An association of city transport authorities is re-equipping its repair works. Press dies and heavy spares are stored there on wide pallets, and too few trained drivers are left for the night shift. It needs a driverless stacker: a slim fork truck that finds its own way, lifts pallets into racks and works among people.

The pallets are 1,200 mm square. They stand on two outer runners, 1,000 mm apart inside and 100 mm high, open to the floor between. Each rack bay has a code plate 640 mm to the right of its centre line, level with the pallet's underside, to be read before the load is set down.

The empty truck rides in goods lifts. Floors are level indoor concrete. If power fails, the truck must stop and keep the load up; one fitter must then be able to lower the load and push the truck clear. Tenders are scored on price and on upkeep by the works' own fitters with ordinary tools.

The maker is a steel fabricator with a small machine shop. No machine there takes a whole welded chassis, and tooling may cost €25,000 in all.

| Target | Value |
|---|---|
| Load | 1,400 kg, centred 600 mm from the fork heel |
| Fork height | 3,000 mm |
| Level support under the pallet | at least 700 mm |
| Full lift, laden | at most 20 s |
| Travel on long runs, empty | at least 1.3 m/s |
| Size, lowered | at most 1,550 long, 1,350 wide, 2,400 mm high |
| Empty mass | at most 900 kg |
| Supply and duty | 24 V; 10 h a day with charging breaks |
| Floor dips under a wheel | 5 mm |
| Safety | ISO 3691-4 |
| Volume | 200 a year |
| Tender price | at most €45,000 |

**Design reasoning**

**Carrying 1,400 kg on a 900 kg truck**

1. *Legs under the load.* A counterbalanced truck fails at the brief's limits. With 700 mm of fork, 850 mm of length remains behind the heel. Even 900 kg at its far end gives 765,000 kg·mm, against 1,400 × 600 = 840,000. Legs outside a 1,200 mm pallet make the truck about 1,400 mm wide, over the limit. So the legs run between the runners, beneath the forks. The load wheels stand 70 mm beyond the load's centre.

2. *Everything within 100 mm.* The legs are 60 mm high and 18 mm off the floor, the load wheels 80 mm in diameter, and the lowered fork tops at 90 mm. A 6 mm fork web then clears the wheel by 4 mm, of which the carriage's overrun can take 3. The last 1 mm doesn't cover weld errors, so the forks must be set clear at the chain anchors on each truck.

3. *Forks as channels over the legs.* Each carries 700 kg at 600 mm, or 4.1 kN·m. A 180 × 55 × 6 mm channel alone would see about 430 MPa at its lower edge and yield. Two 15 mm bars inside bring this to about 150 MPa in S355, and still clear the leg by 9 mm a side. Web and bars run on through the carriage beam, so the joint doesn't hang on one face weld.

4. *Solid legs.* A box with 8 mm walls would be strong enough, but solid bar puts 25 kg more on each side ahead of the mast. That holds the empty truck down when it brakes, and the mass limit allows it.

5. *One roller per leg.* Taking moments about the castors, (1,400 × 918 + 740 × 213) / 988 / 2 gives about 730 kg on each, against a rating of 800; with the parts as drawn, at 800 kg, it is 737. A load 35 mm off the centre line adds 1,400 × 35 / 770 = 64 kg to one wheel and uses up the rest. Tandem rollers would cost more, so a single wheel of higher rating must be found before release.

**Three metres of lift through a 2.4 m door**

6. *Two-stage mast.* A single stage would stand over 3 m high. The ram lifts the inner mast 1,475 mm, and two leaf chains double this: 90 + 2 × 1,475 = 3,040 mm. The last 40 mm make up the sag under load. With 10 kN·m on it the mast bends by about 0.017 rad, and the legs and the rollers' play add 0.005: 0.022 × 730 = 16 mm at the load's centre. The forks and their beam give another 4 mm, and the chains about 4 (0.2 % of 2.1 m). With a stroke of 1,455 mm the laden forks would stop these 24 mm short. Each chain carries 7.4 kN of its 44 kN. The carriage rollers stand 458 mm apart. With the load 703 mm ahead of the chains, it puts 13.7 kN × 703 / 458 / 2 = 10.5 kN on each.

7. *One central cylinder.* Two side cylinders keep a driver's view open; here there is no driver, and one saves money. Load, carriage and inner mast ask about 31 kN. A 50 mm bore gives that at 158 bar, and 37 kN at the 190 bar relief setting. Taken as a pinned 40 mm rod from cradle to crosshead, 1,895 mm, the ram buckles only at 71 kN. The pump gives 3.7 cm³ × 3,000 rpm × 0.92 = 10.2 l/min, enough for 85 mm/s at the ram and 170 mm/s at the forks.

**One driven wheel that keeps its grip**

8. *A steered drive wheel with two castors.* Two fixed drive wheels would need a second traction motor, gearbox and controller, but save the steering servo, its gearhead and drive; the two costs are still to be compared. Rolling laden at 2 % resistance takes 420 N, or 48 N·m at the 230 mm wheel. The 5.5 N·m motor and 21:1 gearbox give 105 N·m after losses, and 1.5 m/s at 2,600 rpm.

9. *Steering.* Turning the standing wheel takes about 0.7 × 4.6 kN × 25 mm = 80 N·m. The servo, a 50:1 gearhead and a 5:1 gear pair are rated for 200 N·m. A crossed roller bearing carries the unit.

10. *Springs.* On a rigid mount, a dip would unload the wheel. Four springs press it down with 4 kN, and with the unit's own weight 4.6 kN reach the floor. The 20 mm of droop covers 10 mm of tyre wear, the tyre's squash and a dip of 6 mm.

11. *A bored subframe in a welded chassis.* The four guide posts must be parallel, yet the chassis can't be machined whole. They therefore stand in a separate 25 mm plate, bored in one set-up. Oversize holes and shims at the ledges take up the weld error.

**Stopping without tipping**

12. *Two-stage brake.* One stage gives 6 N·m × 21 / 0.115 m = 1.1 kN, about 0.15 g empty. Both give a tenth of the laden weight. Both at once could rock the empty truck off its legs, so a 300 J buffer feeds the 168 W control supply for 1.8 s while the first stage stops it. Two rollers 12 mm off the floor are there to catch the heel. Speed falls to 0.3 m/s with the forks above 300 mm.

13. *Seeing people and finding the way.* Two corner scanners, a bumper edge and two stop buttons feed a two-channel safety controller. Forks first, the truck creeps behind its tip sensors. A laser scanner on the mast head finds the way, and a camera on the carriage finds the pallet; how closely they guide the truck is to be tested.

**Leads that move**

14. The carriage's 5 mm cable runs beside the chains over a sheave of 50 mm radius, ten cable diameters. A sprung tensioner pays out what the chains stretch. The motor cables lie in a level loop that rolls as the wheel steers. The lift hose arches through a window in the bay wall.

**Making 200 a year without press tools**

- Chassis, mast and carriage: laser-cut plate and sawn sections, mostly S355, welded in jigs. Shapes stay flat, with a few bends.
- Cover and console band: 1.5 mm DC01, rolled at the corners; a moulding tool would break the tooling budget.
- Inner rails: strips welded to channel, with milled tracks.
- Pins and steering gears: 42CrMo4. Chain pulleys: C45. Thrust pads and cable sheave: acetal.
- Bought: motors, gearbox, cylinder, power pack, battery, chains, rollers, bearings, sensors and controllers.

**Assembly and service**

1. Weld and coat the frames; fit the rollers and cylinder.
2. Slide the inner mast in from below, shim and clamp the cylinder, and lower the carriage in from above.
3. Fit crosshead, top tie, chains and cable tensioner.
4. Fit the idle wheels.
5. Build the drive on its plate, add the subframe, slide it in from behind onto its shims and bolt it; then fit the springs.
6. Fit hydraulics, electrics and battery, then skirt, console and cover.

Six screws free the cover. Most of the electrics, the power pack and the drive face the rear.

**Check against the brief**

| Target | Verdict |
|---|---|
| 1,400 kg at 600 mm | Sized by calculation, but the load wheels need a higher rating for a load off centre; to be tested, as the fork heel welds need a proof and a fatigue test |
| 3,000 mm | Met by calculation: 3,040 mm unladen, and 3,040 − 24 = 3,016 mm at the load's centre under 1,400 kg; the sag is to be tested |
| Pallet entry | Met on a level floor: 950 mm over the forks, 90 mm high; steering to within 25 mm a side is to be tested |
| Level support | Met: 820 mm; the tips slope away |
| Full lift | Met by calculation: 17 s |
| Travel | Met by calculation body first: 1.5 m/s; forks first only 0.3 |
| Size | Met: 1,380 × 1,193 × 2,155 mm, with code reader and antenna |
| Mass | Estimated at 740 kg from trucks of this class; the parts as drawn come to roughly 800 kg; to be weighed |
| 24 V, 10 h | Voltage met; 4.6 kWh gives 460 W on average over 10 h before any charging; to be tested |
| 5 mm dips | Met by calculation under the drive wheel; the other wheels are unsprung, to be tested |
| Code plate | The reader sits at 640 mm, 15 mm above the fork tops; reading past a loaded pallet is to be tested |
| Power failure | The check valve holds the load; stopping to be tested |
| Recovery | The hand valve lowers 2.9 l at 2 l/min in about 1.5 min; pushing to be tested. The model has no means yet to straighten a drive wheel that stopped askew without power; one must be added |
| Own fitters | To be tested |
| ISO 3691-4 | Not met forks first, where nothing watches for people across the full width; the rest to be tested |
| Price | Not costed; one cylinder, single rollers and flat-cut plate serve it |
| Volume, tooling | No moulds or press tools; jigs not costed |

Weak spots: no scanner covers the fork side. Before release a third safety scanner must watch it across truck and load; its place and its view past the legs and under a carried pallet have to be worked out, and it adds to the price. A fault behind the buffer still drops both brake stages at once, and the heel rollers, 82 mm behind the castors' treads, touch only after about 8° of lean. Before any truck is sold, an empty stop from 1.5 m/s on both stages must prove that they hold it; if not, they must sit lower, at the cost of floor clearance. At full droop the wheel keeps only 3.0 kN, so fitters must reset the spring nuts as the tyre wears. The forks don't suit pallets with bottom boards. The model doesn't yet have the third scanner, the higher-rated load wheels or the means to straighten the drive wheel, and its heel rollers stay 12 mm off the floor until the stopping test.

design.py (build123d, millimetres) builds the pieces and their assembly, and ends with product, the parts list, where each made piece names the folder of its shop programs. Its other words: bodies: what moves as one, the first standing still; joins: how the copies of a body hold; joints: a tree, each at 0 in the pose drawn; stops: copies that meet at the end of a range; couples: gears, screws, belts and cables; rolls: how it runs on the floor; springs: their two ends; cables: drawn only; order: each copy with the way it comes from, and how far; show: about six seconds of the product at work; along: threaded on before the wire is fixed; carries: the load of its use; yearly: how many are made in a year; spec: the ratings, loads, sizes and flows of such a product; drives: what moves each axis; tools: tool points with their payload; unit: two parts of one bought reducer or screw. Part 1 of 6:

FILE: design.py
"""Driverless slim stacker, 1400 kg, 3 m lift. The forks point to +x; x = 0 is the middle of the mast."""

import math

from build123d import *


# Lift
STROKE = 1475  # of the ram and the inner mast; the chains double it, and the last 40 at the forks make up the sag under load
RAISED = 1265  # how far the ram stands out
FORK_LOW = 90  # enters the 100 mm opening (ISO 6780) of a wide, open-bottomed pallet
FORK_Z = FORK_LOW + 2 * RAISED
OVERRUN = (3, 5)  # what the carriage could still fall and rise when the ram is on its stops
PAYLOAD, LOAD_CENTRE = 1400, 600

# Outer mast
MAST_HALF, MAST_FOOT, MAST_TOP = 325, 30, 2130
RAIL_DEPTH, RAIL_WIDTH, RAIL_WALL = 119, 50, 12  # the laden inner mast has room to bow between the flanges
MAST_X = RAIL_DEPTH / 2
DOUBLER_T, DOUBLER_Z = 7, 1395
TIE_T, TIE_HEIGHT, TIE_GAP = 12, 145, 13
TIE_FRONT = -MAST_X - TIE_GAP
TIE_REAR = TIE_FRONT - TIE_T
MID_TIE_Z, HEAD_TIE_Z = 1470, MAST_TOP - TIE_HEIGHT
EYE_Y, EYE_HEIGHT, EYE_R = (150, 270), 105, 10  # a three-cornered eye in each end of the head tie takes a hoist's hook
BRACKET_T, BRACKET_HALF, BRACKET_FRONT = 20, 125, -28
BRACKET_Z = MID_TIE_Z + TIE_HEIGHT - BRACKET_T

# Inner mast; its heights count from the foot of its rails
LANE = 35  # room for a roller between two webs
INNER_HALF = MAST_HALF - RAIL_WALL - LANE
INNER_DEPTH, INNER_WIDTH, INNER_LENGTH, INNER_LOW = 87, 45, 2040, 45
INNER_X = INNER_DEPTH / 2
INNER_Z = INNER_LOW + RAISED
STRIP_WIDTH, STRIP_START = 32, 105
STRIP_SPARE, STRIP_ROOT, STRIP_BEVEL = 2, 6, 4  # the track is milled down to the root; both bevels are welded full, flush outside and with a fillet of 5 inside
FOOT_TIE_T, FOOT_TIE_X, FOOT_TIE_OPEN = 15, (22, 62), 215
TOP_TIE_T, TOP_TIE_Z = 20, 2005
TIE_END_WIDTH, TIE_END_T, TIE_END_SCREWS, TIE_END_SCREW_Z = 60, 16, (-15, 15), 2022

# Rollers
ROLLER_D, FOOT_ROLLER_D, ROLLER_WIDTH = 62.5, 94.4, 25
STUB_D, STUB_COLLAR, STUB_END, PAD_T, PAD_PEG = 25, 3, 3.3, 2.4, 12
STUB_WELD = 7  # depth of the V round each peg, which is welded full and dressed flush
CARRIAGE_PEG = STUB_D + 0.05  # pressed through the carriage's side
PAD_SHIM = 1  # chosen at assembly, from 0 to 2, for 0.3 of side play
STUB_LENGTH = STUB_COLLAR + ROLLER_WIDTH + STUB_END
CLIP_GROOVE, CLIP_SLOT = 23.9, 1.3  # DIN 471 25 x 1.2
HEAD_ROLLER_Z, FOOT_ROLLER_Z, CARRIAGE_ROLLERS = 2040, 50, (-10, 448)  # 10 to 11 kN on each at the rated load

# Cylinder, crosshead and chains
RAM_X, BORE, BARREL_D, RAM_D = -14, 50, 63, 40
BARREL_BASE, PISTON, GLAND = 30, 40, 55
BARREL_LENGTH = BARREL_BASE + PISTON + STROKE + GLAND
RAM_PEG, OIL_WAY, OIL_PORT = (20, 15), 8, (-56, 105, 370)
PORT_THREAD, PORT_DEPTH = (16.662, 1.337), 14  # G3/8, ISO 228
BANJO_D, BANJO_WIDTH, BANJO_REACH, HOSE_D = 28, 20, 65, 16
CROSSHEAD = (50, 90, 100)
CROSSHEAD_Z = TOP_TIE_Z - CROSSHEAD[2]
CROSSHEAD_SCREW_Y, PULLEY_RISE = 28, 45
PULLEY_Z = INNER_Z + CROSSHEAD_Z + PULLEY_RISE
CHAIN_R, CHAIN_D, CHAIN_TRACK = 41, 14, 22
TRUNK_D, SHEAVE_R, SHEAVE_D = 5, 50, 108  # the carriage's cable bends at ten diameters; the top tie keeps it in its groove
BEARING_4205, BEARING_6204 = (25, 52, 18), (20, 47, 14)  # ISO 15 ball bearings, with two rows and with one
SPACER_T, SHEAVE_WIDTH, PULLEY_D = 5, 24, 90
PULLEY_WIDTH = 2 * BEARING_4205[2] + SPACER_T
CHAIN_Y = CROSSHEAD[1] / 2 + SPACER_T + PULLEY_WIDTH / 2
SHEAVE_Y = CHAIN_Y + PULLEY_WIDTH / 2 + SPACER_T + SHEAVE_WIDTH / 2
PIN_CLIPS = (-CHAIN_Y - PULLEY_WIDTH / 2, SHEAVE_Y + SHEAVE_WIDTH / 2 + SPACER_T)
PIN_PLAY = 0.01  # the standing inner rings slide on
ANCHOR_RISE, ANCHOR_HEAD, ANCHOR_TAIL = 45, 40, 56  # each stud takes up 30 of chain
SPLIT_PIN_HOLE, SPLIT_PIN_Z = 4, -48
TENSIONER_HEAD, TENSIONER_BORE, TENSIONER_THREAD, TENSIONER_PLAY = (22, 18), 11, 30, (-10, 50)  # it pays out what the chains stretch and wear
TENSION_WIRE, TENSION_D, TENSION_COILS, TENSION_FREE, TENSION_FITTED = 2, 27, 11, 120, 90
SEAT_FLANGE, SEAT_D = (28, 3), 22  # the spring's seat, whose sleeve ends the tensioner's travel
TENSIONER_LENGTH = -TENSIONER_PLAY[0] + BRACKET_T + TENSION_FITTED + SEAT_FLANGE[1] + 24
U_BOLT_Z, U_BOLT_D, U_BOLT_LEG = 1530, 8, 83
CRADLE_T, CRADLE_HALF, CRADLE_GAP = 20, 46, 2  # behind the U-bolt; the anchor bracket stands clear by the gap
LINER_T = 1  # slotted shims, chosen at assembly, from 0 to 3

# Carriage; its heights count from the top of the forks
FORK_Y, FORK_WIDTH, FORK_DEPTH, FORK_T, FORK_BEND = 385, 180, 55, 6, 8
HEEL_X, TIP_X, TIP_LENGTH, TIP_SLOPE, NOSE_R, NOSE_DEPTH = 130, 950, 140, 7, 54, 43
BAR_T, BAR_END, BAR_PLUG_D, BAR_PLUG_X = 15, 900, 16, range(290, 700, 100)
HEEL_RELIEF, HEEL_BLOCK, HEEL_STRIP, HEEL_GUSSET, GUSSET_TOE = 14, (110, 30), 100, 45, 4  # a block backs the web, strips tie it to the bars, a gusset eases the inner flange
TONGUE_NOTCH = (14, 12)  # passes the tip sensor's plug
BAR_Y, BAR_TOP = FORK_WIDTH / 2 - FORK_T - BAR_T / 2, -FORK_T - FORK_BEND
HEEL_STRIP_Y = FORK_WIDTH / 2 - FORK_T - 1.5 * FORK_BEND  # just inside the bend
BEAM_REAR, BEAM_TOP, BEAM_T, CAP_T = 70, 85, 12, 10
BEAM_HALF = FORK_Y + BAR_Y + BAR_T / 2 + BEAM_T
BEAM_INSIDE = HEEL_X - BEAM_REAR - 2 * BEAM_T
BEAM_X = (HEEL_X + BEAM_REAR) / 2
SIDE_T, SIDE_REAR, SIDE_FRONT, SIDE_TOP = 20, -30, 115, 410
SIDE_Y = INNER_HALF - RAIL_WALL - LANE  # its outer face
SIDE_FOOT = INNER_LOW - FORK_LOW + OVERRUN[0]
SIDE_HOLE = (83, 128)  # for cables
CROSS_T, CROSS_Z = 15, (230, 340)
LUG_T, LUG_REAR, LUG_HALF = 20, 8, 125
LUG_Z = BEAM_TOP + LUG_T
HORN_FRONT, HORN_TOP = 40, TOP_TIE_Z - STROKE + SIDE_FOOT - sum(OVERRUN)  # the sides rise between the rails to their upper rollers
CONDUIT_D, CONDUIT_WALL, CONDUIT_X = FORK_BEND, 1.5, (HEEL_X + HEEL_STRIP + 40, 890)
CONDUIT_Y, TIP_CABLE_Y = (FORK_Y - BAR_Y + BAR_T / 2 + way * CONDUIT_D / 2 for way in (-1, 1))
TIP_CABLE_X, TIP_CABLE_Z, PLUG_HOLE = BEAM_REAR + BEAM_T + TONGUE_NOTCH[0] / 2, BAR_TOP + CONDUIT_D / 2, 17  # the hole passes an M12 plug
READER_END, READER_T, LID_T = 710, 3, 1.5
READER_Y, READER_GROMMET_Y, READER_Z = -640, -510, 15
LID_SCREW_X, LID_SCREW_Y, LID_SCREW_Z = BEAM_REAR + 10, 7 - BEAM_HALF, (-35, 60)

# Legs
LEG_WIDTH, LEG_HEIGHT, LEG_Z, LEG_END, LEG_TIP = 120, 60, 18, 750, 855
LEG_POST, LEG_POST_WALL, LEG_POST_HEIGHT, LEG_REAR = 100, 8, 450, -MAST_X - 20
LEG_TOP = LEG_Z + LEG_HEIGHT
CHEEK_T, CHEEK_NOSE, WEB_T = 8, (34, 68), 12
LEG_GAP = LEG_WIDTH - 2 * CHEEK_T
LOAD_WHEEL_X, LOAD_WHEEL_D, LOAD_HUB_D, SHIM_T = 800, 80, 62, 2
LOAD_WHEEL_WIDTH = LEG_GAP - 2 * SHIM_T
PIN_DIMPLE = (4.2, 3)  # for the set screws

# Body
BODY_REAR, BODY_HALF, BODY_TOP, CORNER_R = -270, 460, 1305, 110
COVER_T, COVER_Z, COVER_FRONT, COVER_NOTCH = 1.5, (105, 1115), -90, (16, 24)
COVER_SCREWS, COVER_REST_X = ((-104, 1103), (-104, 615), (-120, 118)), -101
LIP, LIP_REAR, HOOK_Y, HOOK_T, HOOK_HEIGHT, HOOK_BARB = 8, -266, 200, 3, 30, 1.5  # the cover hangs on the shelf's lip
CONSOLE_T, CONSOLE_Z, SLOPE_Z, SLOPE = 2, 1117, 1175, 45
CONSOLE_SCREWS = ((-104, 1135), (-104, 1280))
FRAME_TOP = BODY_TOP - CONSOLE_T
LIGHT_Z, LIGHT_HEIGHT, LIGHT_ANGLES = 1150, 17, (16, 89)
PANEL_T, PANEL_REAR, PANEL_Z = 5, -135, 108
PANEL_Y = BODY_HALF - COVER_T  # its outer face
FRAME_HALF = PANEL_Y - PANEL_T
BULKHEAD_T = 8
BULKHEAD_X = -MAST_X - BULKHEAD_T  # its rear face
DECK_Z, DECK_T, SHELF_Z, SHELF_T = 128, 10, 730, 8
SHELF_NOTCH, NOTCH_R = (-125, 345), 20  # for cables
BAY_HALF, WALL_T = 195, 10
WALL_WINDOW, WALL_HOME_HOLE_Z = ((-245, -115), (550, 710)), 385  # for cables
SADDLE, SADDLE_FRONT, SADDLE_Z = 50, 6, 295
BAY_FRONT, BAY_FRONT_T, WHEEL_GUARD_T = -50, 3, 5
BAY_SLOT = (56, 680)  # width and top; behind the cylinder, it leaves the steered motor 8 of room
BARREL_Z = SADDLE_Z + SADDLE
SKIRT_T, SKIRT_INSET, SKIRT_Z, GUARD_TOP, GUARD_HALF = 6, 4, (40, 78), 125, 215
SKIRT_REAR_SCREWS, SKIRT_SIDE_SCREWS, SKIRT_SCREW_Z = (90, 115), (-20, 20), 91  # clear of the safety edge
SKIRT_TAB_X, SKIRT_TAB_HALF, SKIRT_TAB_TOP, SKIRT_BLOCK = -6, 35, 104, (15, 25)
WALL_REAR = BODY_REAR + SKIRT_INSET + SKIRT_T
SKIRT_Y = BODY_HALF - SKIRT_INSET
BUMPER_T, BUMPER_Z, BUMPER_LEAD = 24, (46, 78), (-120, -432, 62)
CASTOR_X, CASTOR_Y, CASTOR_D, CASTOR_WIDTH, CASTOR_TRAIL, CASTOR_HOLES, CASTOR_PLATE_T = -188, 285, 80, 50, 22, (60, 80), 6
CASTOR_PLATE, CASTOR_SHIM = (85, 100), 2  # a second and a third shim make up the castors' wear
CASTOR_Z = DECK_Z - CASTOR_SHIM
ANTI_TIP_X, ANTI_TIP_D, ANTI_TIP_GAP, ANTI_TIP_WIDTH, ANTI_TIP_STUD = -248, 32, 12, 14, (12, 25)  # cam followers KR32, clear of the floor
ANTI_TIP_Z = ANTI_TIP_GAP + ANTI_TIP_D / 2

# Console controls: y, and the distance up the sloping face
SCREEN_AT, SCREEN, SCREEN_CUT, SCREEN_SCREWS = (0, 90), (284, 166), (260, 144), (271, 100)
SCREEN_GLASS, STOP_AT = (222, 125), ((-375, 90), (375, 90))
KEY_AT, BUTTON_AT = (-215, 70), ((200, 70), (250, 70))
PENDANT_AT = (-95, 400)  # x and y of the hand control's socket
CONTROL_HOLE, CONTROL_DEPTH = 22.3, 42  # IEC 60947-5-1 mounting hole
BEACON_AT, GROMMET_AT, GROMMET, SMALL_GROMMET = (-95, -100), (-95, 140), (40, 32), (16, 12)  # grommets: hole and bore

# Sensor head
HEAD_REAR, HEAD_HALF, HEAD_Z, HEAD_T = -160, 70, (1985, 2140), 3
HEAD_COVER_SCREWS, HEAD_SCREWS = ((-99, 2005), (-99, 2122)), (35, 2078)
NAVIGATOR_X, NAVIGATOR_EARS, HEAD_CABLE = -124, 36, (-106, 47)
ANTENNA_AT, ANTENNA_SIZE, ANTENNA_STUD = (-108, 30), (46, 15), (12, 14)
HEAD_CAMERA_PITCH, HEAD_CAMERA_DEPTH, HEAD_WINDOW, HEAD_WINDOW_Z = 40, 41, (100, 44), 2093

# Drive unit
STEER_X, STEER_RANGE, WHEEL_D, WHEEL_WIDTH, WHEEL_BOLTS = -134, 95, 230, 70, 84
AXLE_Z = WHEEL_D / 2
LAYSHAFT_Y, HELICAL_RATIO, BEVEL_RATIO, HELICAL_Z = 66, 3, 7, 242
MODULE, GEAR_TEETH, PINION_TEETH, BACKLASH = 2, 100, 20, 0.1
PINION_Y = -MODULE * (GEAR_TEETH + PINION_TEETH) / 2
GEAR_Z, GEAR_WIDTH, GEAR_BORE, PINION_WIDTH, PINION_BORE, PINION_KEY, KEYWAY_R = 268, 18, 70, 22, 16, (5, 2.3), 0.5
SLEW_Z, SLEW_BORE, SLEW_D, SLEW_WIDTH, SLEW_TRACK = 288, 80, 165, 22, 124
SLEW_INNER, SLEW_OUTER, SLEW_SCREWS, SLEW_SEAT = 97, 148, 10, 112
PLATE_Z, PLATE_T, PLATE_X, PLATE_HALF, PLATE_HOLE = 308, 15, (-106, 86), 192, 134
PLATE_TOP = PLATE_Z + PLATE_T
ADAPTER_Z, ADAPTER_SCREW_Z, ADAPTER_FLANGE = SLEW_Z + SLEW_WIDTH, 324, 16
MOTOR_Z, MOTOR_D, MOTOR_LENGTH, MOTOR_FLANGE, MOTOR_PILOT, MOTOR_BOLTS = 345, 130, 185, (160, 12), 110, 144
BRAKE_LENGTH, MOTOR_GLAND, MOTOR_LEADS = 43, (64.5, 235), {"motor": (20, 22, 16), "feedback": (-4, 13, 7), "safety": (-20, 13, 7)}  # each gland's x and diameter, and its cable
TERMINAL_BOX, BRAKE_D, LEVER_RISE = (62, 23), 103, 125
BRAKE_TOP = MOTOR_Z + MOTOR_LENGTH + 2 * BRAKE_LENGTH
GRIP_SIZE, GRIP_SCREWS, GRIP_RISE, GRIP_AT = (20, 62, 16), (-12, 6), 21, (-206, -90)  # clamps of the motor's cables: one on the brake, one under the shelf
GRIP_Y, GRIP_BRACKET, GRIP_BRACKET_T, GRIP_FEET = MOTOR_GLAND[0] - MOTOR_LEADS["motor"][2] / 2, (25, 32, 60), 3, ((-18, 38), (18, 38))
GEARHEAD_PILOT, GEARHEAD_BOLTS, GEARHEAD_LENGTH, SERVO_LENGTH = 40, 52, 75, 125
DOWEL_D, DOWEL_LENGTH, DOWEL_R, DOWEL_ANGLE = 10, 30, 89, 103.5
HOME_ANGLE = 144  # of the gear's dowel and the home switch; the teeth beside this dowel never meet the pinion
SWITCH_LENGTH, SWITCH_GAP, HOME_R = 50, 2.5, 92

# Suspension
DROOP, BUMP = 20, 6  # the droop takes 10 of tyre wear, the tyre's squash and the floor's dips
POST_X, POST_Y, POST_D, POST_PLAY = 50, 160, 25, 0.04  # the posts are ground to f7
SUBFRAME_Z, SUBFRAME_T, SUBFRAME_X, SUBFRAME_HALF, SUBFRAME_OPEN, SUBFRAME_SCREW_X = 160, 25, (-118, 132), 190, 114, 99
SUBFRAME_TOP = SUBFRAME_Z + SUBFRAME_T
LEDGE, LEDGE_NOTCH, LEDGE_HOLE, LINER = (236, 60, 20), (160, 43), 15, 36  # its holes take up the chassis's weld error
LEDGE_TOP = SUBFRAME_Z - LINER_T
POST_SEAT, POST_STUD, POST_LENGTH, POST_THREAD, POST_HOLE = 17, 32, 312, 90, (8, 290)
POST_Z, SLEEVE_Z = SUBFRAME_TOP - POST_SEAT, SUBFRAME_TOP + DROOP
SLEEVE_D, SLEEVE_BORE, SLEEVE_HEAD, BUSH = 38, 27, (44, 49), (28, 25)
SPRING_WIRE, SPRING_D, SPRING_COILS, SPRING_FREE, SPRING_FITTED = 6, 42, 14, 180, 130  # with the drive's own weight, 4.6 kN on the wheel, and 3.0 at full droop
SPRING_Z = PLATE_TOP + SLEEVE_HEAD[1]
SLEEVE_LENGTH = SPRING_Z - SLEEVE_Z
SPRING_CAP_T, BUMP_STOP, BUMP_SCREW_X = 6, (50, 20, 20), 14
BUMP_STOP_Z = PLATE_TOP + BUMP + BUMP_STOP[2] / 2

# Power and controls
BATTERY_X, BATTERY_HALF, BATTERY_HEIGHT, BATTERY_FEET = (-250, -70), 310, 310, ((-230, -90), 323)
BATTERY_Z = SHELF_Z + SHELF_T
BATTERY_PLUGS = {"main": ((-205, -250), (70, 80, 40)), "charge": ((-170, 265), (50, 60, 32))}  # place and size
BATTERY_LEADS = {"plus": ("main", 18), "key": ("main", 0), "minus": ("main", -18), "charge plus": ("charge", 10), "charge minus": ("charge", -10)}
BATTERY_BUS, HANDLE, HANDLE_Y = (-170, 160), (100, 50, 30), 90
PACK_AT, PACK_Z, PACK_SCREWS, PACK_FOOT, PACK_HALF, PACK_PORT_X = (-153, 315), (370, 440), (180, 60), 9, 62, -25
PUMP_MOTOR_D, PUMP_MOTOR_LENGTH, PUMP_MOTOR_SCREWS = 124, 210, (102, 102)
TANK, TANK_NECK = ((-100, 78), (-100, 65), (-198, -22)), 90
VALVE_X, TRANSDUCER_X, TRANSDUCER_LENGTH, HAND_VALVE_Y = -25, 25, 50, -46
CHARGE_AT, CHARGE_SIZE, CHARGE_SCREWS, CHARGE_GLANDS = (-2, 620), (80, 150), 130, ((380, 1100), (415, 1100))
HEAT_AT, HEAT_SIZE, HEAT_T, HEAT_SCREWS = (-330, 500), (220, 430), 10, (196, 400)
HEAT_X = BULKHEAD_X - HEAT_T
FAN_AT, FAN_SIZE, FAN_SCREWS = (0, 1225), 92, 82.5
BOARD_AT, BOARD_SIZE, BOARD_SCREWS, BOARD_T, STANDOFF = (-140, 1160), (150, 100), (138, 88), 1.6, 10
BOARD_PITCH, BOARD_ROW = 20, 38
BOARD_PLUGS = (("supply", "safety", "near light", "beacon", "fan", "computer"), ("key", "buttons", "far light", "sounder", "valve"))
SCANNER_ANGLE, SCANNER_R, SCANNER_SIZE, SCANNER_Z, SCANNER_EARS, SCANNER_PLUG = 125, 58, 80, (82, 168), 50, 25  # its axis lies so far out from the corner's
ENCODER_Y, ENCODER_SIZE, ENCODER_SCREWS, WIRE_Y, WIRE_EYE_Z = -163, (60, 66, 90), 44, -185, 410
BULKHEAD_HOLE = (-228, 1100)  # for the encoder's lead
LIMIT_AT = ((222, INNER_LOW + STROKE - FOOT_TIE_T / 2), (150, INNER_LOW + TOP_TIE_Z + TOP_TIE_T / 2))
CLAMP_AT, CLAMP_SIZE, CLAMP_SCREWS, CLAMP_LANES = (GROMMET_AT[1], 1580), (10, 54, 16), 42, {"navigator": (-12, 5), "camera": (-4, 5), "antenna": (4, 5), "lowered limit": (12, 4)}  # lane: y and cable
HUB_HALF, HUB_DEPTH, HUB_SCREWS = 120, 30, 110
HUB_PLUGS = {"far tip": 60, "camera": 0, "near tip": -50, "pallet": -85, "reader": -108}
CAMERA_X, CAMERA_EARS, PALLET_SENSOR_AT, PALLET_SENSOR_LENGTH = 108, 54, (-150, 20), 80
FOOT_T, FOOT_EDGE, SOCKET = 5, 8, 10
SAFETY_SOCKETS = (("near stop", "mode", "far stop", "pendant"), ("near scanner", "edge", "computer", "board"), ("traction", "steering", "motor", "height"), ("contactor", "far scanner", "pressure", "pump"))
UNITS = {  # the face that it is screwed to, y, z, width, height, depth, and its sockets about its middle
    "Traction controller": (HEAT_X, -330, 590, 150, 210, 60, {"plus": (-55, 70), "minus": (-20, 70), "motor": (50, 50), "feedback": (50, 10), "bus": (-20, -20),
                                                             "steering plus": (-55, -70), "steering minus": (-25, -70), "bus on": (0, -70), "torque off": (-55, -20)}),
    "Steering fuse": (HEAT_X, -415, 400, 40, 110, 30, {"in": (0, 22), "out": (0, -22)}),
    "Steering drive": (HEAT_X, -330, 385, 120, 150, 45, {"plus": (-40, -30), "minus": (-25, 35), "bus": (0, 35), "motor": (35, 35), "home": (35, 0), "torque off": (0, -30)}),
    "Pump controller": (BULKHEAD_X, 390, 880, 110, 180, 60, {"plus": (22, 50), "minus": (-22, 50), "motor plus": (-22, -50), "motor minus": (22, -50), "bus": (0, 0), "enable": (-30, 0)}),
    "Main fuse": (BULKHEAD_X, -392, 995, 100, 140, 40, {"in": (-28, 0), "out": (-28, -40), "controls": (-28, 40), "control minus": (0, 40),
                                                        "minus": (0, 0), "traction minus": (0, -40), "pump minus": (28, -40)}),
    "Main contactor": (BULKHEAD_X, -390, 850, 90, 120, 60, {"in": (0, 30), "traction": (-22, -25), "pump": (22, -25), "coil": (30, 22)}),
    "Converter": (BULKHEAD_X, -400, 1160, 70, 140, 45, {"plus": (15, -35), "minus": (-15, -35), "out": (0, 38)}),
    "Safety controller": (BULKHEAD_X, -295, 1160, 110, 140, 55, {name: (26 * column - 39, 39 - 26 * row) for row, names in enumerate(SAFETY_SOCKETS) for column, name in enumerate(names)} | {"buffer": (0, 0)}),
    "Computer": (BULKHEAD_X, 160, 1165, 190, 150, 50, {"screen": (-60, 15), "board": (-75, -15), "drives": (-40, -42), "battery": (0, -42), "pump": (60, -35), "safety": (-75, -40)}),
    "Sounder": (BULKHEAD_X, 0, 1130, 50, 80, 30, {"in": (0, 0)}),
    "Supply buffer": (BULKHEAD_X, -375, 1266, 140, 68, 45, {"in": (-25, 0), "out": (15, 0), "ready": (55, 0)}),
}
MAST_LEADS = {"navigator": (-1, -1), "camera": (-1, 0), "lowered limit": (-1, 1), "carriage": (1, -1), "antenna": (1, 0), "raised limit": (1, 1)}
MAST_LEAD_PITCH = (9, 20)

# Harness
TRIM_T, TRIM_LIP, PLATE_GROMMET = 2, 6, (PLUG_HOLE, 12)
DUCT, DUCT_Z, DUCT_WALL, DUCT_SLIT, DUCT_SCREWS = (60, 650, 25), 1075, 1.5, 9, (-240, -80, 80, 240)
DUCT_LANES = {"pump plus": -79, "pump minus": -91, "far scanner": -101, "pressure": -107, "pump": -112, "valve": -117, "drives": -122.5}  # x of each lead
P_CLIP_WIDTH, P_CLIP_T, P_CLIP_GAP, P_CLIP_REACH, P_CLIP_WASHER = 12, 1.4, 0.2, 8, (5.3, 10, 1)  # the screw stands so far from the bundle
SIDE_CLIP_X, SIDE_CLIP_Z, TOP_CLIP_Y, TOP_CLIP_Z = -125, (1020, 760, 580), (-190, 70, 290), 1276
LOOMS = {  # the clips' size, and the leads round the bundle
    "near": (18, {"drives": 6, "motor": 7, "traction": 5, "near scanner": 6, "steering": 5, "edge": 4}),
    "low": (13, {"edge": 4, "near scanner": 6, "steering": 5}),
    "far": (13, {"pressure": 4, "valve": 5, "far scanner": 6}),
    "top": (13, {"pendant": 6, "far stop": 5, "far light": 4}),
}

GLAND_BORE = 8
PITCH = {3: 0.5, 4: 0.7, 5: 0.8, 6: 1, 8: 1.25, 10: 1.5, 12: 1.75, 16: 2}
CLEAR = {3: 3.4, 4: 4.5, 5: 5.5, 6: 6.6, 8: 9, 10: 11, 12: 13.5, 16: 17}
NUT_FLATS, NUT_HEIGHT, NUT_INSERT = {8: 13, 12: 18, 16: 24, 22: 27}, {8: 6.8, 12: 10.8, 16: 14.8}, {8: (12.2, 9.2), 16: (22.6, 19.6)}  # ISO 4032, ISO 7040
PRESS, BEARING_PRESS = 0.03, 0.012  # how much a seat is under what is pressed into it
SIDES = (-1, 1)
X, Y, Z = Vector(1, 0, 0), Vector(0, 1, 0), Vector(0, 0, 1)
UP = (Align.CENTER, Align.CENTER, Align.MIN)
CUT = Mode.SUBTRACT


# ---------------------------------------------------------------- features

def block(x, y, z, mode=Mode.ADD):
    """A box between two values on each axis."""
    with Locations(tuple(sum(span) / 2 for span in (x, y, z))):
        Box(*(abs(b - a) for a, b in (x, y, z)), mode=mode)


def boss(d, at, way, length, mode=Mode.ADD):
    with Locations(Plane(at, z_dir=way)):
        Cylinder(d / 2, length, align=UP, mode=mode)


def holes(d, places, way, depth):
    with Locations(*[Plane(at, z_dir=way) for at in places]):
        Cylinder(d / 2, depth, align=UP, mode=CUT)


def blind_taps(d, places, way, depth):
    holes(d, places, way, depth)
    holes(d - PITCH[d], places, way, depth + 3 * PITCH[d])


def countersinks(d, places, way, depth):
    """For ISO 10642 screws."""
    holes(CLEAR[d], places, way, depth)
    with Locations(*[Plane(at, z_dir=way) for at in places]):
        Cone(1.12 * d, 0, 1.12 * d, align=UP, mode=CUT)


def stub_holes(places, way, depth):
    """Through a web, and sunk for the weld."""
    holes(STUB_D, places, way, depth)
    with Locations(*[Plane(at, z_dir=way) for at in places]):
        Cone(STUB_D / 2 + STUB_WELD, STUB_D / 2, STUB_WELD, align=UP, mode=CUT)


def rect(u, v, mode=Mode.ADD, radius=0):
    """A rectangle between two values on each axis of the sketch."""
    with Locations((sum(u) / 2, sum(v) / 2)):
        size = abs(u[1] - u[0]), abs(v[1] - v[0])
        RectangleRounded(*size, radius, mode=mode) if radius else Rectangle(*size, mode=mode)


def about(half):
    return -half, half


def corners(size, at=(0, 0)):
    return [(at[0] + a * size[0] / 2, at[1] + b * size[1] / 2) for a in SIDES for b in SIDES]


def polar(radius, angle, at=(0, 0)):
    return at[0] + radius * math.cos(math.radians(angle)), at[1] + radius * math.sin(math.radians(angle))


def circle_of(d, count, start=0, at=(0, 0)):
    return [polar(d / 2, start + 360 * k / count, at) for k in range(count)]


def half_section(*points):
    """The outline (radius, z) of a round piece, to revolve about z."""
    with BuildSketch(Plane.XZ) as section:
        with BuildLine():
            Polyline(*points, close=True)
        make_face()
    return section.sketch


def rims(builder, *diameters):
    """The round edges of these diameters."""
    return builder.edges().filter_by(GeomType.CIRCLE).filter_by(lambda e: any(abs(2 * e.radius - d) < 0.005 for d in diameters))


def at_height(edges, *heights):
    return [e for e in edges if any(abs(e.center().Z - z) < 0.005 for z in heights)]


def channel_section(plane, web, flange, t, radius):
    """A bent U: the outside of its web lies along u at v = 0, its flanges stand toward +v."""
    with BuildSketch(plane) as section:
        rect(about(web / 2), (0, 2 * flange + 4 * radius), radius=radius + t)
        rect(about(web / 2 - t), (t, 2 * flange + 4 * radius), CUT, radius)
        rect(about(web), (flange, 3 * flange + 4 * radius), CUT)
    return section.sketch


def angle_section(plane, first, second, t, radius):
    """A bent L with its outer corner at the origin, and its legs along +u and +v."""
    reach = 2 * (first + second)
    with BuildSketch(plane) as section:
        rect((0, reach), (0, reach), radius=radius + t)
        rect((t, reach), (t, reach), CUT, radius)
        rect((0, first), (0, second), Mode.INTERSECT)
    return section.sketch


def body_plan(inset, front, wall=0, z=0):
    """The body's outline from above, so far inside the cover's skin; with a wall, only its band round the rear."""
    with BuildSketch(Plane.XY.offset(z)) as plan:
        rect((BODY_REAR + inset, BODY_HALF), about(BODY_HALF - inset), radius=CORNER_R - inset)
        if wall:
            rect((BODY_REAR + inset + wall, BODY_HALF), about(BODY_HALF - inset - wall), CUT, CORNER_R - inset - wall)
        rect((front, 2 * BODY_HALF), about(2 * BODY_HALF), CUT)
    return plan.sketch


def rolled(edges, low, high, side_view, t):
    """Sheet that stands on these edges, trimmed to a view from the side; its cut edges are square to the sheet."""
    skin = Shell([Face.extrude(edge.moved(Pos(0, 0, low)), (0, 0, high - low)) for edge in edges])
    trimmed = Shell(skin.intersect(Solid.extrude(side_view.face().moved(Pos(0, -BODY_TOP, 0)), (0, 2 * BODY_TOP, 0))).faces())
    return Solid.thicken(trimmed, t)


def gear_outline(teeth):
    """Involute teeth of 20 degrees, the first on +x."""
    pitch, pressure = MODULE * teeth / 2, math.radians(20)
    base, root, tip = pitch * math.cos(pressure), pitch - 1.25 * MODULE, pitch + MODULE
    involute = lambda a: math.tan(a) - a
    half = lambda r: math.degrees((math.pi * MODULE - BACKLASH) / 4 / pitch + involute(pressure) - involute(math.acos(min(base / r, 1))))
    radii = (max(base, root), pitch, tip)
    with BuildSketch() as outline:
        with BuildLine():
            for k in range(teeth):
                middle = 360 * k / teeth
                for side in SIDES:
                    ThreePointArc(*[polar(r, middle + side * half(r)) for r in radii])
                    if base > root:
                        Line(*[polar(r, middle + side * half(base)) for r in (root, base)])
                CenterArc((0, 0), tip, middle - half(tip), 2 * half(tip))
                CenterArc((0, 0), root, middle + half(root), 360 / teeth - 2 * half(root))
        make_face()
    return outline.sketch


def plain_bar(x, y, z):
    """A sawn length that stands on its origin."""
    with BuildPart() as bar:
        Box(x, y, z, align=UP)
    return bar.part


def slotted_shim(size, places, slot):
    """It slips in past the slackened screws at these places along x."""
    with BuildPart() as shim:
        with BuildSketch():
            RectangleRounded(*size, 3)
            with Locations(*[(x, (size[1] - slot) / 2) for x in places]):
                SlotOverall(size[1], slot, rotation=90, mode=CUT)
        extrude(amount=LINER_T)
    return shim.part


def plain_ring(bore, d, width, edge=0):
    with BuildPart() as ring:
        Cylinder(d / 2, width, align=UP)
        Hole(bore / 2)
        if edge:
            chamfer(rims(ring, d, bore), edge)
    return ring.part


# ---------------------------------------------------------------- where things sit

def unit_feet(name):
    """The two screws of an electrical unit, about its middle."""
    width, height = UNITS[name][3:5]
    return [(side * (width / 2 - FOOT_EDGE), side * (height / 2 - FOOT_EDGE)) for side in SIDES]


def unit_screws(face):
    return [(y + u, z + v) for name, (x, y, z, *_) in UNITS.items() if x == face for u, v in unit_feet(name)]


def scanner_screws():
    return [polar(SCANNER_EARS, SCANNER_ANGLE + side * 90, SCANNER_AT) for side in SIDES]


def slope_plane(y, up):
    """A place on the console's face: its x runs up the slope, its z stands out of it."""
    x, z = polar(up, SLOPE, (BODY_REAR, SLOPE_Z))
    (ux, uz), (nx, nz) = polar(1, SLOPE), polar(1, SLOPE + 90)
    return Plane((x, y, z), x_dir=(ux, 0, uz), z_dir=(nx, 0, nz))


def console_side_view(drop):
    """The body's top from the side, so far under its outer face."""
    x, z = polar(drop, SLOPE - 90, (BODY_REAR, SLOPE_Z))
    slope, rear = math.tan(math.radians(SLOPE)), BODY_REAR - 20
    ridge = (x + (BODY_TOP - drop - z) / slope, BODY_TOP - drop)
    with BuildSketch(Plane.XZ) as view:
        Polygon((rear, CONSOLE_Z), (MAST_X, CONSOLE_Z), (MAST_X, ridge[1]), ridge, (rear, z - (x - rear) * slope), align=None)
        fillet(view.vertices().group_by(Axis.Y)[-1].sort_by(Axis.X)[0], 3 * CONSOLE_T - drop)
    return view.sketch


def tip_outline():
    """A fork's tip from above: two flanks that run into a round nose."""
    centre = (TIP_LENGTH - NOSE_R, 0)
    reach = math.hypot(centre[0], FORK_WIDTH / 2)
    angle = 180 - math.degrees(math.atan2(FORK_WIDTH / 2, centre[0]) + math.acos(NOSE_R / reach))
    with BuildLine() as outline:
        Line((0, -FORK_WIDTH / 2), polar(NOSE_R, -angle, centre))
        CenterArc(centre, NOSE_R, -angle, 2 * angle)
        Line(polar(NOSE_R, angle, centre), (0, FORK_WIDTH / 2))
    return outline.edges()


PACK_SCREW_AT = corners(PACK_SCREWS, (PACK_AT[1], sum(PACK_Z) / 2))
BOARD_SCREW_AT = corners(BOARD_SCREWS) + [(0, v) for v in about(BOARD_SCREWS[1] / 2)]
TANK_SCREW_WAYS = (X, Y, -X, -Y)
POST_AT = corners((2 * POST_X, 2 * POST_Y))
GEARHEAD_SCREW_AT = circle_of(GEARHEAD_BOLTS, 4, 45, (0, PINION_Y))
SUBFRAME_SCREW_AT = corners((2 * SUBFRAME_SCREW_X, 2 * POST_Y))
TOOLING_HOLE_AT, SUBFRAME_TOOLING_AT = corners((130, 220), (-10, 0)), corners((200, 260))
STOP_DOWEL_AT = [polar(DOWEL_R, HOME_ANGLE + side * DOWEL_ANGLE) for side in SIDES]
GEAR_DOWEL_AT, HOME_AT = polar(DOWEL_R, HOME_ANGLE), polar(HOME_R, HOME_ANGLE)
CORNER_AT = (BODY_REAR + CORNER_R, BODY_HALF - CORNER_R)
SCANNER_AT = polar(SCANNER_R, SCANNER_ANGLE, CORNER_AT)
U_BOLT_Y = (BARREL_D + U_BOLT_D) / 2
TIP_SENSOR_Z = 10 - NOSE_DEPTH
LIP_TOP = BATTERY_Z + LIP
COVER_REST = (COVER_REST_X, COVER_Z[0] + COVER_NOTCH[1] - 9.5 / 2)  # the notch bears on the head of an M5 button screw


# ---------------------------------------------------------------- outer mast

def make_outer_rail():
    with BuildPart() as rail:
        with BuildSketch():
            rect(about(MAST_X), (0, RAIL_WIDTH))
            rect(about(MAST_X - RAIL_WALL), (RAIL_WALL, RAIL_WIDTH), CUT)
        extrude(amount=MAST_TOP - MAST_FOOT)
        stub_holes([(0, 0, HEAD_ROLLER_Z - MAST_FOOT)], Y, RAIL_WALL)
    return rail.part


def make_rail_doubler():
    return plain_bar(DOUBLER_T, RAIL_WIDTH, MAST_TOP - DOUBLER_Z)


def make_tie_spacer():
    return plain_bar(TIE_GAP, RAIL_WIDTH, TIE_HEIGHT)


def make_middle_tie():
    with BuildPart() as tie:
        block((0, TIE_T), about(MAST_HALF), (0, TIE_HEIGHT))
        holes(CLEAR[U_BOLT_D], [(0, side * U_BOLT_Y, U_BOLT_Z - MID_TIE_Z) for side in SIDES], X, TIE_T)
        holes(4, [(0, CLAMP_AT[0] + side * CLAMP_SCREWS / 2, CLAMP_AT[1] - MID_TIE_Z) for side in SIDES], X, TIE_T)
        holes(8, [(0, LIMIT_AT[0][0], LIMIT_AT[0][1] - MID_TIE_Z)], X, TIE_T)  # M8 x 1 for the limit switch
    return tie.part


def make_head_tie():
    with BuildPart() as tie:
        block((0, TIE_T), about(MAST_HALF), (0, TIE_HEIGHT))
        with BuildSketch(Plane.YZ) as eyes:
            Polygon((EYE_Y[0], TIE_HEIGHT / 2), *[(EYE_Y[1], (TIE_HEIGHT + side * EYE_HEIGHT) / 2) for side in SIDES], align=None)
            fillet(eyes.vertices(), EYE_R)
            mirror(about=Plane.YZ)
        extrude(amount=TIE_T, mode=CUT)
        holes(6, [(0, side * HEAD_SCREWS[0], HEAD_SCREWS[1] - HEAD_TIE_Z) for side in SIDES], X, TIE_T)
        holes(8, [(0, LIMIT_AT[1][0], LIMIT_AT[1][1] - HEAD_TIE_Z)], X, TIE_T)  # M8 x 1 for the limit switch
    return tie.part


def make_anchor_bracket():
    """Takes the chains' fixed ends, on both sides of the cylinder."""
    with BuildPart() as bracket:
        with BuildSketch():
            rect((TIE_FRONT - RAM_X, BRACKET_FRONT - RAM_X), about(BRACKET_HALF))
            Circle(BARREL_D / 2 + CRADLE_GAP, mode=CUT)
        extrude(amount=BRACKET_T)
        holes(CLEAR[16], [(-CHAIN_R, side * CHAIN_Y, 0) for side in SIDES], Z, BRACKET_T)
        holes(CLEAR[16], [(-CHAIN_R, SHEAVE_Y, 0)], Z, BRACKET_T)  # guides the cable tensioner
    return bracket.part


def make_cylinder_cradle():
    """The U-bolt's legs pass through it, and draw the barrel into it; about the cylinder's axis."""
    back = TIE_FRONT + LINER_T - RAM_X
    with BuildPart() as cradle:
        with BuildSketch():
            rect((back, BRACKET_FRONT - RAM_X), about(CRADLE_HALF))
            Circle(BARREL_D / 2, mode=CUT)
        extrude(amount=CRADLE_T / 2, both=True)
        holes(CLEAR[U_BOLT_D], [(back, y, 0) for y in about(U_BOLT_Y)], X, -back)
    return cradle.part


def make_cradle_shim():
    """Sets the barrel in line with the crosshead."""
    return slotted_shim((2 * CRADLE_HALF, CRADLE_T), about(U_BOLT_Y), CLEAR[U_BOLT_D])


def roller_stub(peg, length, bevel):
    seat_end = STUB_COLLAR + ROLLER_WIDTH
    with BuildPart() as stub:
        boss(peg, (0, 0, 0), -Z, length)
        chamfer(stub.edges().group_by(Axis.Z)[0], bevel)
        Cylinder(STUB_D / 2 + 4, STUB_COLLAR, align=UP)
        Cylinder(STUB_D / 2, STUB_LENGTH, align=UP)
        holes(PAD_PEG, [(0, 0, STUB_LENGTH)], -Z, 7)
        chamfer(at_height(rims(stub, STUB_D, PAD_PEG), STUB_LENGTH), 0.5)
        revolve(half_section((CLIP_GROOVE / 2, seat_end), (STUB_D, seat_end), (STUB_D, seat_end + CLIP_SLOT), (CLIP_GROOVE / 2, seat_end + CLIP_SLOT)), Axis.Z, mode=CUT)
    return stub.part


def make_roller_stub():
    """Welded from behind, in the web's countersink."""
    return roller_stub(STUB_D - 0.1, RAIL_WALL, 0.5)


def make_carriage_stub():
    """Pressed through the whole side; the bevel of its peg is the V for its weld."""
    return roller_stub(CARRIAGE_PEG, SIDE_T, STUB_WELD)


def make_thrust_pad():
    with BuildPart() as pad:
        Cylinder(10, PAD_T, align=UP)
        boss(PAD_PEG + 0.08, (0, 0, 0), -Z, 6)
        chamfer(at_height(rims(pad, 20, PAD_PEG + 0.08), PAD_T, -6), 0.5)
    return pad.part


# ---------------------------------------------------------------- chassis

def make_bulkhead():
    with BuildPart() as bulkhead:
        with BuildSketch(Plane.YZ):
            rect(about(FRAME_HALF), (DECK_Z, FRAME_TOP))
            rect(about(BAY_HALF + WALL_T), (0, SHELF_Z), CUT)
            with Locations(FAN_AT):  # the fan blows into the mast's well
                with GridLocations(0, 18, 1, 3):
                    SlotOverall(76, 10, mode=CUT)
                with GridLocations(0, 72, 1, 2):
                    SlotOverall(50, 10, mode=CUT)
            with Locations(UNITS["Sounder"][1:3]):
                Circle(13, mode=CUT)
            with Locations(BULKHEAD_HOLE):
                Circle(PLUG_HOLE / 2, mode=CUT)
        extrude(amount=BULKHEAD_T)
        taps = {3: [(BOARD_AT[0] + u, BOARD_AT[1] + v) for u, v in BOARD_SCREW_AT], 4: corners((FAN_SCREWS, FAN_SCREWS), FAN_AT) + [(y, DUCT_Z) for y in DUCT_SCREWS],
                5: unit_screws(BULKHEAD_X) + [(y, TOP_CLIP_Z) for y in TOP_CLIP_Y], 6: corners(HEAT_SCREWS, HEAT_AT) + PACK_SCREW_AT, 16: CHARGE_GLANDS}  # M16 x 1.5 for the glands
        for d, places in taps.items():
            holes(d, [(0, y, z) for y, z in places], X, BULKHEAD_T)
    return bulkhead.part


def make_bay_wall():
    """One side of the drive's bay; its nose carries the saddle, its heel an anti-tip roller."""
    heel = ANTI_TIP_X - WALL_REAR
    with BuildPart() as wall:
        with BuildSketch(Plane.XZ):
            rect((WALL_REAR, BAY_FRONT), (SKIRT_Z[0], SHELF_Z))
            rect((BAY_FRONT, SADDLE_FRONT), (SKIRT_Z[0], SADDLE_Z))
            rect((WALL_REAR, ANTI_TIP_X + heel), (ANTI_TIP_Z, SKIRT_Z[0]))
            rect(*WALL_WINDOW, CUT, NOTCH_R)
            with Locations((ANTI_TIP_X, ANTI_TIP_Z)):
                Circle(heel)
            with Locations((STEER_X - HOME_R, WALL_HOME_HOLE_Z)):
                Circle(PLUG_HOLE / 2, mode=CUT)
        extrude(amount=WALL_T / 2, both=True)
        holes(ANTI_TIP_STUD[0], [(ANTI_TIP_X, -WALL_T / 2, ANTI_TIP_Z)], Y, WALL_T)
        holes(CLEAR[8], [(STEER_X + side * BUMP_SCREW_X, -WALL_T / 2, BUMP_STOP_Z) for side in SIDES], Y, WALL_T)
        blind_taps(5, [(WALL_REAR, 0, z) for z in SKIRT_REAR_SCREWS], X, 12)
    return wall.part


def make_bay_front():
    """Lies on the walls' front edges; the cylinder closes its slot."""
    with BuildPart() as front:
        with BuildSketch(Plane.YZ):
            rect(about(BAY_HALF + WALL_T), (BARREL_Z, SHELF_Z))
            rect(about(BAY_SLOT[0] / 2), (0, BAY_SLOT[1]), CUT, NOTCH_R)
        extrude(amount=BAY_FRONT_T)
        holes(30, [(0, *OIL_PORT[1:])], X, BAY_FRONT_T)
    return front.part


def make_wheel_guard():
    return plain_bar(WHEEL_GUARD_T, 2 * BAY_HALF, SADDLE_Z - SKIRT_Z[0])


def make_deck():
    """The floor of a side bay; the castor hangs under it."""
    with BuildPart() as deck:
        with BuildSketch():
            add(body_plan(COVER_T + 0.5, BULKHEAD_X))
            rect((BODY_REAR, 0), (-BODY_HALF, BAY_HALF + WALL_T), CUT)
            rect((PANEL_REAR - 2, 0), (FRAME_HALF, BODY_HALF), CUT)
            with Locations(Location(SCANNER_AT, SCANNER_ANGLE)):
                rect((-SCANNER_SIZE / 2 - 1, CORNER_R), about(SCANNER_SIZE / 2 + 1), CUT, 8)
            with Locations((BUMPER_LEAD[0], -BUMPER_LEAD[1])):
                Circle(7, mode=CUT)
        extrude(amount=DECK_T / 2, both=True)
        holes(8, [(x, y, -DECK_T / 2) for x, y in corners(CASTOR_HOLES, (CASTOR_X, CASTOR_Y))], Z, DECK_T)
        holes(5, [(x, y, -DECK_T / 2) for x, y in scanner_screws()], Z, DECK_T)
    return deck.part


def shelf_notch(grow=0):
    """The room for cables beside the battery, on the far side."""
    with BuildSketch() as notch:
        rect((2 * BODY_REAR, SHELF_NOTCH[0] + grow), (SHELF_NOTCH[1] - grow, 2 * BODY_HALF), radius=NOTCH_R + grow)
    return notch.sketch


def make_battery_shelf():
    notch = shelf_notch()
    with BuildPart() as shelf:
        with BuildSketch():
            rect((BODY_REAR + COVER_T + 0.5, BULKHEAD_X), (0, FRAME_HALF))
            add(notch, mode=CUT)
            mirror(about=Plane.XZ)
        extrude(amount=SHELF_T)
        holes(8, [(x, side * BATTERY_FEET[1], 0) for x in BATTERY_FEET[0] for side in SIDES], Z, SHELF_T)
        holes(4, [(GRIP_AT[0] - x, GRIP_AT[1], 0) for x in GRIP_SCREWS], Z, SHELF_T)
    return shelf.part


def make_shelf_lip():
    """Stops the unscrewed battery, and carries the cover."""
    return plain_bar(LIP, 2 * BATTERY_HALF, LIP)


def make_saddle():
    with BuildPart() as saddle:
        block((SADDLE_FRONT - SADDLE - RAM_X, SADDLE_FRONT - RAM_X), about(BAY_HALF + WALL_T), (0, SADDLE))
        Hole(CLEAR[10] / 2)
        holes(CLEAR[5], [(0, ENCODER_Y + y, 0) for y in about(ENCODER_SCREWS / 2)], Z, SADDLE)
    return saddle.part

def make_ledge():
    """Carries one side of the subframe, and is notched for the posts' nuts."""
    inner = BAY_HALF - LEDGE[1] - POST_Y
    with BuildPart() as ledge:
        with BuildSketch():
            rect(about(LEDGE[0] / 2), (inner, inner + LEDGE[1]))
            rect(about(LEDGE_NOTCH[0] / 2), (inner - LEDGE[1], inner + LEDGE_NOTCH[1]), CUT, 5)
        extrude(amount=-LEDGE[2])
        holes(LEDGE_HOLE, [(x, 0, 0) for x in about(SUBFRAME_SCREW_X)], -Z, LEDGE[2])
    return ledge.part


def make_castor_shim():
    with BuildPart() as shim:
        with BuildSketch():
            RectangleRounded(*CASTOR_PLATE, 8)
        extrude(amount=CASTOR_SHIM)
        holes(CLEAR[8], corners(CASTOR_HOLES), Z, CASTOR_SHIM)
    return shim.part


def make_leg():
    """Solid bar: it is low enough for the fork to lie over it, and holds the empty truck down when it brakes."""
    return plain_bar(LEG_END - LEG_REAR, LEG_WIDTH, LEG_HEIGHT)


def make_leg_post():
    with BuildPart() as post:
        with BuildSketch():
            RectangleRounded(LEG_POST, LEG_POST, LEG_POST_WALL + 2)
            RectangleRounded(LEG_POST - 2 * LEG_POST_WALL, LEG_POST - 2 * LEG_POST_WALL, 2, mode=CUT)
        extrude(amount=LEG_POST_HEIGHT)
    return post.part


def make_wheel_cheek():
    """About the load wheel's pin."""
    rear, tip, axle = LEG_END - LOAD_WHEEL_X, LEG_TIP - LOAD_WHEEL_X, LOAD_WHEEL_D / 2
    with BuildPart() as cheek:
        with BuildSketch(Plane.XZ):
            Polygon((rear, LEG_Z - axle), (tip - 26, LEG_Z - axle), (tip, CHEEK_NOSE[0] - axle), (tip, CHEEK_NOSE[1] - axle),
                    (tip - 22, LEG_TOP - axle), (rear, LEG_TOP - axle), align=None)
        extrude(amount=CHEEK_T / 2, both=True)
        holes(BEARING_6204[0], [(0, -CHEEK_T / 2, 0)], Y, CHEEK_T)
        holes(4, [(0, 0, 0)], -Z, axle)  # for the pin's set screw
    return cheek.part


def make_leg_web():
    return plain_bar(WEB_T, LEG_GAP, CHEEK_NOSE[1] - CHEEK_NOSE[0])


def make_skirt_block():
    """Stands on the leg; from the foot of its outer face."""
    with BuildPart() as pad:
        block(about(SKIRT_TAB_HALF), (-SKIRT_BLOCK[0], 0), (0, SKIRT_BLOCK[1]))
        holes(5, [(x, 0, SKIRT_SCREW_Z - LEG_TOP) for x in SKIRT_SIDE_SCREWS], -Y, SKIRT_BLOCK[0])
    return pad.part


def side_panel():
    """The far panel about its outer corner, with its front returned to the mast."""
    with BuildPart() as panel:
        extrude(angle_section(Plane((0, 0, PANEL_Z), x_dir=-X, z_dir=Z), MAST_X - PANEL_REAR, PANEL_Y - MAST_HALF, PANEL_T, PANEL_T), FRAME_TOP - PANEL_Z, dir=Z)
        holes(5, [(x - MAST_X, 0, z) for x, z in (*COVER_SCREWS, *CONSOLE_SCREWS, COVER_REST)], -Y, PANEL_T)
        holes(5, [(SIDE_CLIP_X - MAST_X, 0, z) for z in SIDE_CLIP_Z], -Y, PANEL_T)  # for the harness
    return panel.part


def make_near_side_panel():
    with BuildPart() as panel:
        add(side_panel())
        mirror(about=Plane.XZ, mode=Mode.REPLACE)
    return panel.part


def make_far_side_panel():
    x, z = CHARGE_AT[0] - MAST_X, CHARGE_AT[1]
    with BuildPart() as panel:
        add(side_panel())
        holes(26, [(x, 0, z)], -Y, PANEL_T)  # behind the charging plate
        holes(5, [(x, 0, z + side * CHARGE_SCREWS / 2) for side in SIDES], -Y, PANEL_T)
    return panel.part


# ---------------------------------------------------------------- covers

def make_skirt():
    with BuildPart() as skirt:
        extrude(body_plan(SKIRT_INSET, MAST_X, SKIRT_T, SKIRT_Z[0]), SKIRT_Z[1] - SKIRT_Z[0], dir=Z)
        block((WALL_REAR - SKIRT_T, WALL_REAR), about(GUARD_HALF), (SKIRT_Z[1], GUARD_TOP))  # guards the drive wheel
        countersinks(5, [(WALL_REAR - SKIRT_T, side * (BAY_HALF + WALL_T / 2), z) for side in SIDES for z in SKIRT_REAR_SCREWS], X, SKIRT_T)
        for side in SIDES:
            block([SKIRT_TAB_X + x for x in about(SKIRT_TAB_HALF)], (side * SKIRT_Y, side * (SKIRT_Y - SKIRT_T)), (SKIRT_Z[1], SKIRT_TAB_TOP))
            countersinks(5, [(SKIRT_TAB_X + x, side * SKIRT_Y, SKIRT_SCREW_Z) for x in SKIRT_SIDE_SCREWS], -side * Y, SKIRT_T)
        holes(10, [(BUMPER_LEAD[0], -SKIRT_Y, BUMPER_LEAD[2])], Y, SKIRT_T)
    return skirt.part


def make_cover():
    with BuildPart() as cover:
        extrude(body_plan(0, COVER_FRONT, COVER_T, COVER_Z[0]), COVER_Z[1] - COVER_Z[0], dir=Z)
        block((COVER_FRONT - COVER_NOTCH[0], 0), about(BODY_HALF), (0, COVER_Z[0] + COVER_NOTCH[1]), CUT)
        front = cover.edges().filter_by(Axis.Y).filter_by(lambda e: e.length < 2 * COVER_T)
        fillet(front.filter_by_position(Axis.X, COVER_FRONT - 1, 0), 10)
        fillet(cover.edges().filter_by(Axis.Y).filter_by(lambda e: e.length < 2 * COVER_T and abs(e.center().X - COVER_FRONT + COVER_NOTCH[0]) < 0.01), 4)
        holes(CLEAR[5], [(x, -BODY_HALF, z) for x, z in COVER_SCREWS], Y, 2 * BODY_HALF)
    return cover.part


def make_cover_hook():
    """From the top of the shelf's lip; the cover lifts off it within the gap under the console."""
    back, front = BODY_REAR + COVER_T, BATTERY_X[0] - 2
    with BuildPart() as hook:
        with BuildSketch(Plane.XZ):
            Polygon((back, 0), (LIP_REAR + LIP + 1, 0), (LIP_REAR + LIP + 1, -HOOK_BARB), (front, -HOOK_BARB), (front, 8), (back + 5, HOOK_HEIGHT), (back, HOOK_HEIGHT), align=None)
        extrude(amount=HOOK_T / 2, both=True)
    return hook.part


def light_window(height, inner, outer, spread=0):
    """A bar with round ends about the vertical axis of the far rear corner."""
    first, last = 180 - LIGHT_ANGLES[1] - spread, 180 - LIGHT_ANGLES[0] + spread
    with BuildPart() as bar:
        with BuildSketch(Plane.XZ.rotated((0, 0, first))):
            rect((inner, outer), about(height / 2))
        revolve(axis=Axis.Z, revolution_arc=last - first)
        for angle in (first, last):
            boss(height, (*polar(inner, angle), 0), Vector(polar(1, angle)), outer - inner)
    return bar.part


def make_console_band():
    with BuildLine() as foot:
        FilletPolyline((COVER_FRONT, -BODY_HALF), (BODY_REAR, -BODY_HALF), (BODY_REAR, BODY_HALF), (COVER_FRONT, BODY_HALF), radius=CORNER_R)
    window = light_window(LIGHT_HEIGHT, CORNER_R - 10, CORNER_R + 10)
    with BuildPart() as band:
        add(rolled(foot.edges(), CONSOLE_Z, BODY_TOP, console_side_view(CONSOLE_T), -COVER_T))
        with Locations((*CORNER_AT, LIGHT_Z), Location((CORNER_AT[0], -CORNER_AT[1], LIGHT_Z), (180, 0, 0))):
            add(window, mode=CUT)
        holes(CLEAR[5], [(x, -BODY_HALF, z) for x, z in CONSOLE_SCREWS], Y, 2 * BODY_HALF)
    return band.part
